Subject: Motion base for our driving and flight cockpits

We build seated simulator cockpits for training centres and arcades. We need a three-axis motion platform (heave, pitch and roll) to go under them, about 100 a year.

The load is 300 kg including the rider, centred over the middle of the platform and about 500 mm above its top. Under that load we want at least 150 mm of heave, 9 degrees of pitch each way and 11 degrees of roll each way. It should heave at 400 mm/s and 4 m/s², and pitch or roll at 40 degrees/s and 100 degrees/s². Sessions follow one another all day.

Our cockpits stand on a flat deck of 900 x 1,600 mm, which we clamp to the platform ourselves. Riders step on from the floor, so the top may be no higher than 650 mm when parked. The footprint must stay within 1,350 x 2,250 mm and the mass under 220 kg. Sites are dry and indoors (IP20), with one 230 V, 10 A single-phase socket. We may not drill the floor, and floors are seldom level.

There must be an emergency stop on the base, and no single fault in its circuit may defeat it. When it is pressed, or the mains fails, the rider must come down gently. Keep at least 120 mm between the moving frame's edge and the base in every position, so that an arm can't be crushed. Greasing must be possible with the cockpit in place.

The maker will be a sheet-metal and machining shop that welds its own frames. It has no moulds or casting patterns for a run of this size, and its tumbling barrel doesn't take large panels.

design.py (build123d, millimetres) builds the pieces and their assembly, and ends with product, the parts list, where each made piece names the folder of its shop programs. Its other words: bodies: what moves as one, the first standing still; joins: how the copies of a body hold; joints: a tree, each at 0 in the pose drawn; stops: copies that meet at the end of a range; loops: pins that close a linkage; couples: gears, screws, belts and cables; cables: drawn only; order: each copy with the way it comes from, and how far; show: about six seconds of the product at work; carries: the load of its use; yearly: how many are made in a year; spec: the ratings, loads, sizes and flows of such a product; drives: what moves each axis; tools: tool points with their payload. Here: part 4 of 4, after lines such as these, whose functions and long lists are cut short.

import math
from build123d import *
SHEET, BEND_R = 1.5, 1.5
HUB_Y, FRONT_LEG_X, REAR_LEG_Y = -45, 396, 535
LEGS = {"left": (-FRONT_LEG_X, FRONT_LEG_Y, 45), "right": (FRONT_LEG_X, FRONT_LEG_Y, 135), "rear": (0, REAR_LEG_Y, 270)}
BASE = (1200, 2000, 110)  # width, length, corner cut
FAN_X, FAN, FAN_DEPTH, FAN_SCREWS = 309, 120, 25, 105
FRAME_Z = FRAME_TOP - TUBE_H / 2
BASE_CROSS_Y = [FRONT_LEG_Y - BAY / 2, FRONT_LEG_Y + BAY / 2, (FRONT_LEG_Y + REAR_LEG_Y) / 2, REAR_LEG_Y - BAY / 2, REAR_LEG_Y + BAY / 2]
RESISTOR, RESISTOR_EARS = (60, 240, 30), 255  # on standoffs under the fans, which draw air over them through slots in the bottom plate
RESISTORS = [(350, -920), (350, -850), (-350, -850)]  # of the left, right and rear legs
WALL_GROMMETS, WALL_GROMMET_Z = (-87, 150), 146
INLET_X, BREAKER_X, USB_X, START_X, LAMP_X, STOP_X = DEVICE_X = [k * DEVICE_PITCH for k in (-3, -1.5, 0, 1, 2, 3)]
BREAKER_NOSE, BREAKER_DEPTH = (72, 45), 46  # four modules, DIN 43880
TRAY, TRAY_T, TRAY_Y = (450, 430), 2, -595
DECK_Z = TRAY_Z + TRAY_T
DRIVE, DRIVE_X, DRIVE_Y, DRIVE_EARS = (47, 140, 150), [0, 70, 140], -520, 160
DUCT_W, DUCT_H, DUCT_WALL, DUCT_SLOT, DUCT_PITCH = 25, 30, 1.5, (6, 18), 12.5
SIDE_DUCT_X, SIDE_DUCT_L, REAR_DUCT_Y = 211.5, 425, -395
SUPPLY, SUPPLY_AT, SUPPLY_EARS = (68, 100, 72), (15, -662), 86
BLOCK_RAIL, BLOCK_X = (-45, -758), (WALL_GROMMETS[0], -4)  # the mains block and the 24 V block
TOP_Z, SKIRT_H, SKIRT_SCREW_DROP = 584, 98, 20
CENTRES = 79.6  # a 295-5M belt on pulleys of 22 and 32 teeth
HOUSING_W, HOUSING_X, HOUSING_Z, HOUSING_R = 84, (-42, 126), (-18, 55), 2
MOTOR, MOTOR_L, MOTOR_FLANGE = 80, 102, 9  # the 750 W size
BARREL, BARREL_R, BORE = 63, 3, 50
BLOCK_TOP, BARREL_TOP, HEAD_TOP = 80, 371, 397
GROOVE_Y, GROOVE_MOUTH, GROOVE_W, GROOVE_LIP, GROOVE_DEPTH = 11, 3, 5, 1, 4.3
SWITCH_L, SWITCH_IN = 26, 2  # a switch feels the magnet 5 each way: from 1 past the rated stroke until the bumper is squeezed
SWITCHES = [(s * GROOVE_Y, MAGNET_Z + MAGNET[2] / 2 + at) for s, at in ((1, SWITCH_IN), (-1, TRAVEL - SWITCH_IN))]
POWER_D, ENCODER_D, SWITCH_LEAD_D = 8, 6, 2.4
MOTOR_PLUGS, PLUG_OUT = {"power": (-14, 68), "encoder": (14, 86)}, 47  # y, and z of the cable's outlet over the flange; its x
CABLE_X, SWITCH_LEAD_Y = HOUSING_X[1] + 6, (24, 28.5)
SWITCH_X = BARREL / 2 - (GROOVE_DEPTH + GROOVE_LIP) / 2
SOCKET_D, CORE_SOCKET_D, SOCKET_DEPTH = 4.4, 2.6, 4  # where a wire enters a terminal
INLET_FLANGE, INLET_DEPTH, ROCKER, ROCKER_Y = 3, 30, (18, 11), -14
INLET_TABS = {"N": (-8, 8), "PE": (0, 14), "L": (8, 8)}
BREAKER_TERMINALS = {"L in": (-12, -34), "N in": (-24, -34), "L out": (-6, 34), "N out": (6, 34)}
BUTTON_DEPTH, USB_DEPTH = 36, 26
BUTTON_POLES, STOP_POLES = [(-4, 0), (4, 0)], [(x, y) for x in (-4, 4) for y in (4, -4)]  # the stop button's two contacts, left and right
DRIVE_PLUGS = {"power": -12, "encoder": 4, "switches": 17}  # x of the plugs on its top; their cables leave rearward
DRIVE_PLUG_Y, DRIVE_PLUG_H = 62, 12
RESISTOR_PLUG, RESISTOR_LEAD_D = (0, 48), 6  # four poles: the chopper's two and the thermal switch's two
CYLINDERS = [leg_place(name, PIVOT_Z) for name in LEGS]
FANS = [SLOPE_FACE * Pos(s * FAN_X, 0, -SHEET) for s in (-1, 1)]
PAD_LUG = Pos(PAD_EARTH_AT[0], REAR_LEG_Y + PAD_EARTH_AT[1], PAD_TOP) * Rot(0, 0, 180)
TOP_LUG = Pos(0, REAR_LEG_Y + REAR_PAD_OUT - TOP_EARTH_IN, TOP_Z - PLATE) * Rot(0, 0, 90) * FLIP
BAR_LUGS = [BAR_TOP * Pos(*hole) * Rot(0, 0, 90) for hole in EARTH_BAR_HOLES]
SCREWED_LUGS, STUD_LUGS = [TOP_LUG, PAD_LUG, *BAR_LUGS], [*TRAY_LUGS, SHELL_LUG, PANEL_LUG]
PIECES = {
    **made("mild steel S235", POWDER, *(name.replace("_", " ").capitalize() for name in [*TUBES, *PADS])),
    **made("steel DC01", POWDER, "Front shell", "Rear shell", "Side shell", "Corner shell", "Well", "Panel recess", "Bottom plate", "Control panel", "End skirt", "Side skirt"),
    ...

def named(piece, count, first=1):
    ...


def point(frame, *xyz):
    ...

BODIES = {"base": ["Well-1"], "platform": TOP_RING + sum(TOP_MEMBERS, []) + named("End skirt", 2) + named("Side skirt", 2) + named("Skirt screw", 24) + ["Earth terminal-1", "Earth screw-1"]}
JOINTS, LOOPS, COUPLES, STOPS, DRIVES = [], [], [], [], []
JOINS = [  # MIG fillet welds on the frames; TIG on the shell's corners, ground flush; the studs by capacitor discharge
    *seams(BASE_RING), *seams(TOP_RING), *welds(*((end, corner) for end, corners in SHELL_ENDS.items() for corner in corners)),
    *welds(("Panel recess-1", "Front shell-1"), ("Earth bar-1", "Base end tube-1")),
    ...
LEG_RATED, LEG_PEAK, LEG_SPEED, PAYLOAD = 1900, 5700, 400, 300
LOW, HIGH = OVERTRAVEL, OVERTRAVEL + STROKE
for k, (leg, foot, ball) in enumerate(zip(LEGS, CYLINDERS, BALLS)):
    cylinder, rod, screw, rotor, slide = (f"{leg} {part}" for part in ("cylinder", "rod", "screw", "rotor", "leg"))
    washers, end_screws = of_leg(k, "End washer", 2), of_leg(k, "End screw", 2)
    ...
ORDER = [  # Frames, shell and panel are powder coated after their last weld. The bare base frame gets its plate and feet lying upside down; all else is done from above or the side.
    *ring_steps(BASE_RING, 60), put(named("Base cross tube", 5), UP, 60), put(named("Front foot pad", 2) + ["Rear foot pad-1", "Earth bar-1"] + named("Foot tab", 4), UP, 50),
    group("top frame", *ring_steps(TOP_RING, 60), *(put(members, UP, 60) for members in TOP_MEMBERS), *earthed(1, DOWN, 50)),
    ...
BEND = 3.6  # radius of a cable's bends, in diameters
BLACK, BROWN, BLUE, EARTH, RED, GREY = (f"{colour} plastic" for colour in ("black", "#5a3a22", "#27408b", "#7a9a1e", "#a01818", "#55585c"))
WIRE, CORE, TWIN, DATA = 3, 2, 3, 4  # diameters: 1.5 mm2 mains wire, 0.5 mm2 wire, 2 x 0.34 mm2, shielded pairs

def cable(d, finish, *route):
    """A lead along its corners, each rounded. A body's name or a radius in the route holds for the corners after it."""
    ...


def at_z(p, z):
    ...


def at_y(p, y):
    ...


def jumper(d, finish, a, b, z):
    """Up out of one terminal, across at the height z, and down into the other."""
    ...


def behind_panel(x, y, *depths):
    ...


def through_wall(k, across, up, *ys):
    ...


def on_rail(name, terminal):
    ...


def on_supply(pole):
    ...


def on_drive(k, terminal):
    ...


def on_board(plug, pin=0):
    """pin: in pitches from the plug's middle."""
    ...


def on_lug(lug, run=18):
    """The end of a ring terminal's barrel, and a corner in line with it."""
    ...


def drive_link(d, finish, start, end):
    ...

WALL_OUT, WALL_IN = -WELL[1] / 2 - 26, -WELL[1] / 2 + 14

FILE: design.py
def mains(pole, finish, n):
    """One pole, from the inlet to the supply and the last drive. n is its lane: 0 for live, 1 for neutral."""
    tab, breaker_in, breaker_out = INLET_TABS[pole], BREAKER_TERMINALS[f"{pole} in"], BREAKER_TERMINALS[f"{pole} out"]
    socket, turn = SHEET + BREAKER_DEPTH, 66 + 6 * n
    block, filtered, drive = on_rail("mains block", f"{pole} in"), on_rail("filter", f"{pole} out"), on_drive(0, f"{pole} in")
    slot_y, duct_x, duct_y, z = TRAY_Y - (9 - n) * DUCT_PITCH, -SIDE_DUCT_X - 5 + 4 * n, REAR_DUCT_Y - 1 - 5 * n, DECK_Z + 18
    feed_z, out_z = WALL_GROMMET_Z - 3, DECK_Z + 58 - 5 * n
    return [
        cable(WIRE, finish, *behind_panel(INLET_X + tab[0], tab[1], INLET_DEPTH, turn), *behind_panel(BREAKER_X + breaker_in[0], breaker_in[1], turn, socket)),
        cable(WIRE, finish, *behind_panel(BREAKER_X + breaker_out[0], breaker_out[1], socket, 66), (block[0], WALL_OUT, feed_z), at_z(block, feed_z), block),
        jumper(WIRE, finish, on_rail("mains block", f"{pole} supply"), on_supply(pole), DECK_Z + 58),
        jumper(WIRE, finish, on_rail("mains block", f"{pole} contactor"), on_rail("contactor", f"{pole} in"), DECK_Z + 52),
        jumper(WIRE, finish, on_rail("contactor", f"{pole} out"), on_rail("filter", f"{pole} in"), DECK_Z + 52 + 5 * n),
        cable(WIRE, finish, filtered, at_z(filtered, out_z), (-SIDE_DUCT_X + 45, slot_y, out_z), (-SIDE_DUCT_X + 32, slot_y, z), (duct_x, slot_y, z), (duct_x, duct_y, z),
              (drive[0], duct_y, z), at_y(drive, duct_y), drive),
        *(drive_link(WIRE, finish, on_drive(k, f"{pole} out"), on_drive(k + 1, f"{pole} in")) for k in (0, 1)),
    ]


def earthing():
    """The bar's four screws take the inlet, the panel, the shell and the tray."""
    tab_x, tab_y = INLET_X + INLET_TABS["PE"][0], INLET_TABS["PE"][1]
    inlet_bar, panel_bar, shell_bar, tray_bar = (on_lug(lug, run) for lug, run in zip(BAR_LUGS, (28, 14, 14, 45)))
    tray, drives, shell, panel = (on_lug(lug) for lug in STUD_LUGS)
    pad_, top, first = on_lug(PAD_LUG, 15), on_lug(TOP_LUG, 14), on_drive(0, "PE in")
    groove = point(CYLINDERS[2], -SWITCH_X, -GROOVE_Y, 0)
    return [
        cable(WIRE, EARTH, *behind_panel(tab_x, tab_y, INLET_DEPTH, 46), *behind_panel(tab_x - 26, tab_y, 46), *inlet_bar[::-1]),
        cable(WIRE, EARTH, *panel_bar, at_z(panel_bar[1], 76), (panel[1][0], panel[1][1] + 18, 88), *panel[::-1]),
        cable(WIRE, EARTH, *shell_bar, at_z(shell_bar[1], 72), (shell[1][0], shell[1][1] + 30, shell[1][2]), *shell[::-1]),
        cable(WIRE, EARTH, *tray_bar, (tray_bar[0][0], WALL_OUT - 28, WALL_GROMMET_Z), *through_wall(0, 0, 4, WALL_OUT, WALL_IN), (tray[0][0], WALL_IN, WALL_GROMMET_Z + 4), *tray[::-1]),
        cable(WIRE, EARTH, *drives, at_z(drives[1], first[2]), (drives[0][0], first[1] + 36, first[2]), at_y(first, first[1] + 36), first),
        *(drive_link(WIRE, EARTH, on_drive(k, "PE out"), on_drive(k + 1, "PE in")) for k in (0, 1)),
        # The strap is pushed into a groove of the rear barrel, and a loop from there lets the frame rise.
        cable(WIRE, BLACK, *pad_, at_z(pad_[1], 150), "rear cylinder", at_z(groove, 190), at_z(groove, 400), (groove[0], groove[1] + 30, 435), (groove[0], groove[1] + 80, 435),
              (groove[0], groove[1] + 80, 260), "platform", (0, REAR_LEG_Y + 170, 260), (0, REAR_LEG_Y + 170, top[0][2]), top[0]),
    ]

def controls():
    def from_button(x, pole, further=0):
        return behind_panel(x + pole[0], pole[1], BUTTON_DEPTH - SOCKET_DEPTH, BUTTON_DEPTH + 14 + further)

    def to_board(plug, across, up, pin=0):
        return [*through_wall(1, across, up, WALL_OUT, WALL_IN + 12), at_z(on_board(plug, pin), WALL_GROMMET_Z + up), on_board(plug, pin)]

    def to_rail(n, terminal):
        """The n-th of the six cores from the two buttons."""
        lane, z = WALL_IN + 2.6 * n, WALL_GROMMET_Z + 5
        return [*through_wall(1, 2.6 * n - 6.5, 5, WALL_OUT, lane), (terminal[0], lane, z), at_z(terminal, z), terminal]

    def low_volts(pole, finish, n):
        outlet, block, x, z = on_supply(pole), on_rail("low block", f"{pole} in"), SUPPLY_AT[0] + SUPPLY[0] / 2 + 12 - 3 * n, DECK_Z + 55 - 5 * n
        behind = outlet[1] + 17 - 3 * n
        return [
            cable(CORE, finish, outlet, at_y(outlet, behind), (x, behind, outlet[2]), (x, block[1], z), at_z(block, z), block),
            jumper(CORE, finish, on_rail("low block", f"{pole} relay"), on_rail("safety relay", pole), DECK_Z + 49 + 2 * n),
            jumper(CORE, finish, on_rail("low block", f"{pole} board"), on_board("supply", n - 0.5), DECK_Z + 53 - 3 * n),
            jumper(CORE, finish, on_rail("safety relay", f"coil {pole}"), on_rail("contactor", f"coil {pole}"), DECK_Z + 51 - 3 * n),
        ]

    def signal(n):
        terminal, pin, z = on_rail("safety relay", f"signal {n + 1}"), on_board("safety", 0.5 - n), DECK_Z + 67
        lane = terminal[1] - 20 + 2.6 * n
        return cable(CORE, GREY, terminal, at_z(terminal, z), (terminal[0], lane, z), (pin[0], lane, z), at_z(pin, z), pin)

    left_fan, right_fan = ([point(fan, 0, 0, -FAN_DEPTH - run) for run in (0, 22)] for fan in FANS)
    usb, can, last = on_board("USB"), on_board("CAN"), on_drive(2, "CAN in")
    sto, first = on_rail("safety relay", "STO plug"), on_drive(0, "STO in")
    reset = [on_rail("contactor", "mirror in"), on_rail("safety relay", "reset out")]
    stops = [on_rail("safety relay", f"stop {channel} {end}") for channel in (1, 2) for end in ("out", "in")]
    return [
        *low_volts("+", RED, 0), *low_volts("-", BLACK, 1), signal(0), signal(1),
        *(cable(CORE, RED, *from_button(START_X, BUTTON_POLES[n], 4 - 4 * n), *to_rail(n, reset[n])) for n in (0, 1)),
        jumper(CORE, RED, on_rail("contactor", "mirror out"), on_rail("safety relay", "reset in"), DECK_Z + 54),
        *(cable(CORE, GREY, *from_button(STOP_X, STOP_POLES[n], 6 * (n % 2)), *to_rail(2 + n, stops[n])) for n in range(4)),
        cable(DATA, BLACK, sto, at_z(sto, DECK_Z + 56), (sto[0], sto[1] + 30, DECK_Z + 56), (sto[0], sto[1] + 30, DECK_Z + 2.5), (sto[0], first[1] - 60, DECK_Z + 2.5),
              (sto[0], first[1] + 30, first[2]), at_y(first, first[1] + 30), first),
        *(drive_link(DATA, BLACK, on_drive(k, "STO out"), on_drive(k + 1, "STO in")) for k in (0, 1)),
        *(cable(CORE, finish, *from_button(LAMP_X, BUTTON_POLES[n]), *to_board("lamp", 3 * n - 8, 0, n - 0.5)) for n, finish in enumerate((RED, BLACK))),
        cable(TWIN, BLACK, *left_fan, (left_fan[0][0], WALL_OUT, 104), (WALL_GROMMETS[1] - 60, WALL_OUT, 104), (WALL_GROMMETS[1] - 30, WALL_OUT - 10, WALL_GROMMET_Z - 5), *to_board("left fan", -3, -5)),
        cable(TWIN, BLACK, *right_fan, *to_board("right fan", 6, 0)),
        cable(DATA, BLACK, *behind_panel(USB_X, 0, USB_DEPTH, USB_DEPTH + 20), (WALL_GROMMETS[1] + 2, WALL_OUT - 30, 104), *through_wall(1, 2, -5, WALL_OUT, WALL_IN + 12),
              (usb[0], BLOCK_RAIL[1] + 15, WALL_GROMMET_Z - 5), at_z(usb, WALL_GROMMET_Z - 5), usb),
        cable(DATA, BLACK, can, at_z(can, DECK_Z + 36), (SIDE_DUCT_X, can[1], DECK_Z + 36), (SIDE_DUCT_X, can[1] + 70, DECK_Z + 10), (SIDE_DUCT_X, REAR_DUCT_Y, DECK_Z + 10),
              (last[0], REAR_DUCT_Y, DECK_Z + 10), at_y(last, REAR_DUCT_Y), last),
        *(drive_link(DATA, BLACK, on_drive(k + 1, "CAN out"), on_drive(k, "CAN in")) for k in (1, 0)),
    ]


def leg_cables(k, leg):
    """Motor, encoder and switch cables: down through the leg's opening, under the floor, and up behind their drive."""
    foot = CYLINDERS[k]

    def to_drive(d, lane, plug_x, *on_leg):
        x, y, z, drop = DRIVE_X[k], REAR_DUCT_Y + lane, FRAME_Z + lane, at_z(point(foot, *on_leg[-1]), FRAME_Z + 7.5 + 1.5 * lane)
        plug = (x + plug_x, DRIVE_Y + DRIVE_PLUG_Y, DECK_Z + DRIVE[2] + DRIVE_PLUG_H / 2)
        loop = {"left": [], "right": [(x + 75, y - 22, z)], "rear": [(x - 77, *drop[1:]), (x - 47, drop[1] + 40, drop[2]), (x, drop[1] + 40, z)]}[leg]
        return cable(d, BLACK, f"{leg} cylinder", *(point(foot, *p) for p in on_leg), "base", drop, *loop, BEND * max(d, ENCODER_D), (x, y, z), (x, y, DECK_Z + 45), at_y(plug, y), plug)

    def from_switch(n):
        (y, z), gap_x = SWITCHES[n], (BARREL / 2 + CENTRES - MOTOR / 2) / 2
        out_z, beside = HOUSING_Z[1] + 12 - 5 * n, HOUSING_W / 2 + 4.5
        return [(SWITCH_X, y, z - SWITCH_L / 2), (SWITCH_X, y, BLOCK_TOP + 26), (gap_x, y, BLOCK_TOP + 6), (gap_x, y, out_z), (gap_x, beside, out_z),
                (CABLE_X, beside, out_z), (CABLE_X, SWITCH_LEAD_Y[n], out_z)]

    def from_motor(plug):
        y, z = MOTOR_PLUGS[plug]
        return [(CENTRES + PLUG_OUT, y, HOUSING_Z[1] + z), (CENTRES + PLUG_OUT, y, HOUSING_Z[1] + 45), (CABLE_X, y, HOUSING_Z[1] + 15)]

    return [
        to_drive(POWER_D, -6, DRIVE_PLUGS["power"], *from_motor("power")), to_drive(ENCODER_D, 1.3, DRIVE_PLUGS["encoder"], *from_motor("encoder")),
        *(to_drive(SWITCH_LEAD_D, 5.8 + 2.7 * n, DRIVE_PLUGS["switches"] + 3 * n - 1.5, *from_switch(n)) for n in (0, 1)),
    ]


def resistor_cable(k):
    """Along the bottom plate, through the first cross tube, and up beside the leg's own cables."""
    (x, y), (across, up), side, under = RESISTORS[k], [(-4, 2.5), (4, 2.5), (0, -4.5)][k], (1, -1, 1)[k], (0, 0, -12)[k]
    lane, z, rise = DRIVE_X[2] + across, FRAME_Z + up, DRIVE_X[k] + side * 7.6
    plug = (DRIVE_X[k] + RESISTOR_PLUG[0], DRIVE_Y + DRIVE[1] / 2 - SOCKET_DEPTH, DECK_Z + RESISTOR_PLUG[1])
    return cable(RESISTOR_LEAD_D, BLACK, (x - math.copysign(RESISTOR[1] / 2, x), y, z), (lane, y, z), (lane, BASE_CROSS_Y[0] + 40, z), (rise, REAR_DUCT_Y - 60, z + under),
                 (rise, REAR_DUCT_Y, z + under), (rise, REAR_DUCT_Y, plug[2]), (rise, plug[1] + 29, plug[2]), at_y(plug, plug[1] + 12), plug)


# Supply rails
#   230 V, 10 A: inlet (two-pole switch, fuse in the live), breaker, mains block, in 1.5 mm2 wire. The block's two poles feed the 24 V supply and the contactor.
#   230 V switched, 10 A: contactor, filter, left and rear ducts, then looped through the three drives. Lifting the rated load at 400 mm/s takes 1.9 kW for 0.40 s
#     of each 1.00 s of full heave: 8.7 A rms at the drives' power factor of 0.6. The slow fuse and the C10 breaker pass the peaks.
#   24 V, 2.5 A: supply, 24 V block. Its two poles feed the controller board (0.5 A with lamp and fans) and the safety relay with its loads (0.4 A), in 0.5 mm2 wire.
#   5 V, 0.5 A and 3.3 V, 0.3 A: made on the controller board for its transceivers and its microcontroller. 5 V for each encoder comes from its drive.
#   Earth: inlet to the bar on the base frame, and a wire each from there to panel, shell and tray. A second stud on the tray earths the drives, and each drive its motor.
#     Supply and filter stand on the tray's bare zinc, the resistors on bare standoffs. A strap joins the two frames; shell, well, bottom plate and skirts are masked under their screws.
# Loads and inputs; the left, right and rear legs belong to drives 1, 2 and 3
#   Motor, 4.2 A rated, 12.6 A peak: its drive's U V W PE (16 A peak), 8 mm shielded cable 4 x 1.5 mm2. There is no brake: without torque the drive
#     shorts the windings, and the loaded frame settles onto its bumpers at under 50 mm/s, with 290 mm left between skirt and shell.
#   Encoder: its drive's encoder socket, 6 mm shielded cable.
#   Two limit switches a leg: its drive's overtravel inputs, 2.4 mm leads down the barrel's grooves.
#   Braking resistor: its drive's chopper, and its thermal switch that drive's fault input, in one 6 mm four-core silicone cable. Unending full heave puts 190 W
#     into the rear leg's and 105 W into each of the others.
#   Stop button: two normally closed contacts, two wires each to the safety relay. That takes both channels of safe torque off from the drives (a 4 mm four-core
#     cable through drives 1, 2 and 3) and drops the contactor (two wires to its coil).
#   Start button: in the relay's reset loop, in series with the contactor's mirror contact, so that a welded contactor bars a new start.
#   The relay's signal contact: the board's opto input, two wires in a plug-in screw terminal.
#   Run lamp and two fans: the board's three low-side switches; two wires to the lamp, and each fan's own twin lead. The fans blow outward, and so draw air
#     over the drives through the well's slots and over the resistors through the bottom plate's.
#   Drives' commands: the board's CAN port, 4 mm shielded pair through drives 3, 2 and 1. Host: the panel's USB socket, 4 mm cable to the board. The RS485 plug is spare.
CABLES = [*mains("L", BROWN, 0), *mains("N", BLUE, 1), *earthing(), *controls(), *(lead for k, leg in enumerate(LEGS) for lead in (*leg_cables(k, leg), resistor_cable(k)))]


def pose(left, right, rear, seconds):
    return {"move": {"left leg": left, "right leg": right, "rear leg": rear}, "seconds": seconds}


MID = (LOW + HIGH) / 2

product = {
    "name": "3DOF motion simulator platform",
    "yearly": 100,
    "pieces": PIECES,
    "bodies": BODIES,
    "joins": JOINS,
    "joints": JOINTS,
    "loops": LOOPS,
    "couples": COUPLES,
    "stops": STOPS,
    "drives": DRIVES,
    "tools": [{"on": "Middle rib-2", "at": [0, 0, TOP_Z], "payload_kg": PAYLOAD}],
    "carries": [{"on": named("Middle rib", 3) + named("Top cross tube", 2), "newtons": round(PAYLOAD * 9.81)}],
    "cables": CABLES,
    "order": ORDER,
    "show": [pose(MID, MID, MID, 0.6), pose(LOW, LOW, HIGH, 0.8), pose(HIGH, HIGH, LOW, 1.1), pose(HIGH, LOW, MID, 1), pose(LOW, HIGH, MID, 1.3),
             pose(HIGH, HIGH, HIGH, 0.9), pose(LOW, LOW, LOW, 0.7), pose(0, 0, 0, 0.3)],
    "spec": {
        "grams": 180000,
        "size": [BASE[0], BASE[1], TOP_Z], "volts": 230, "ip": 20,
        "watts": 2000,  # lifting the rated load at full speed; the three motors' plates add up to 2,250
    },
}
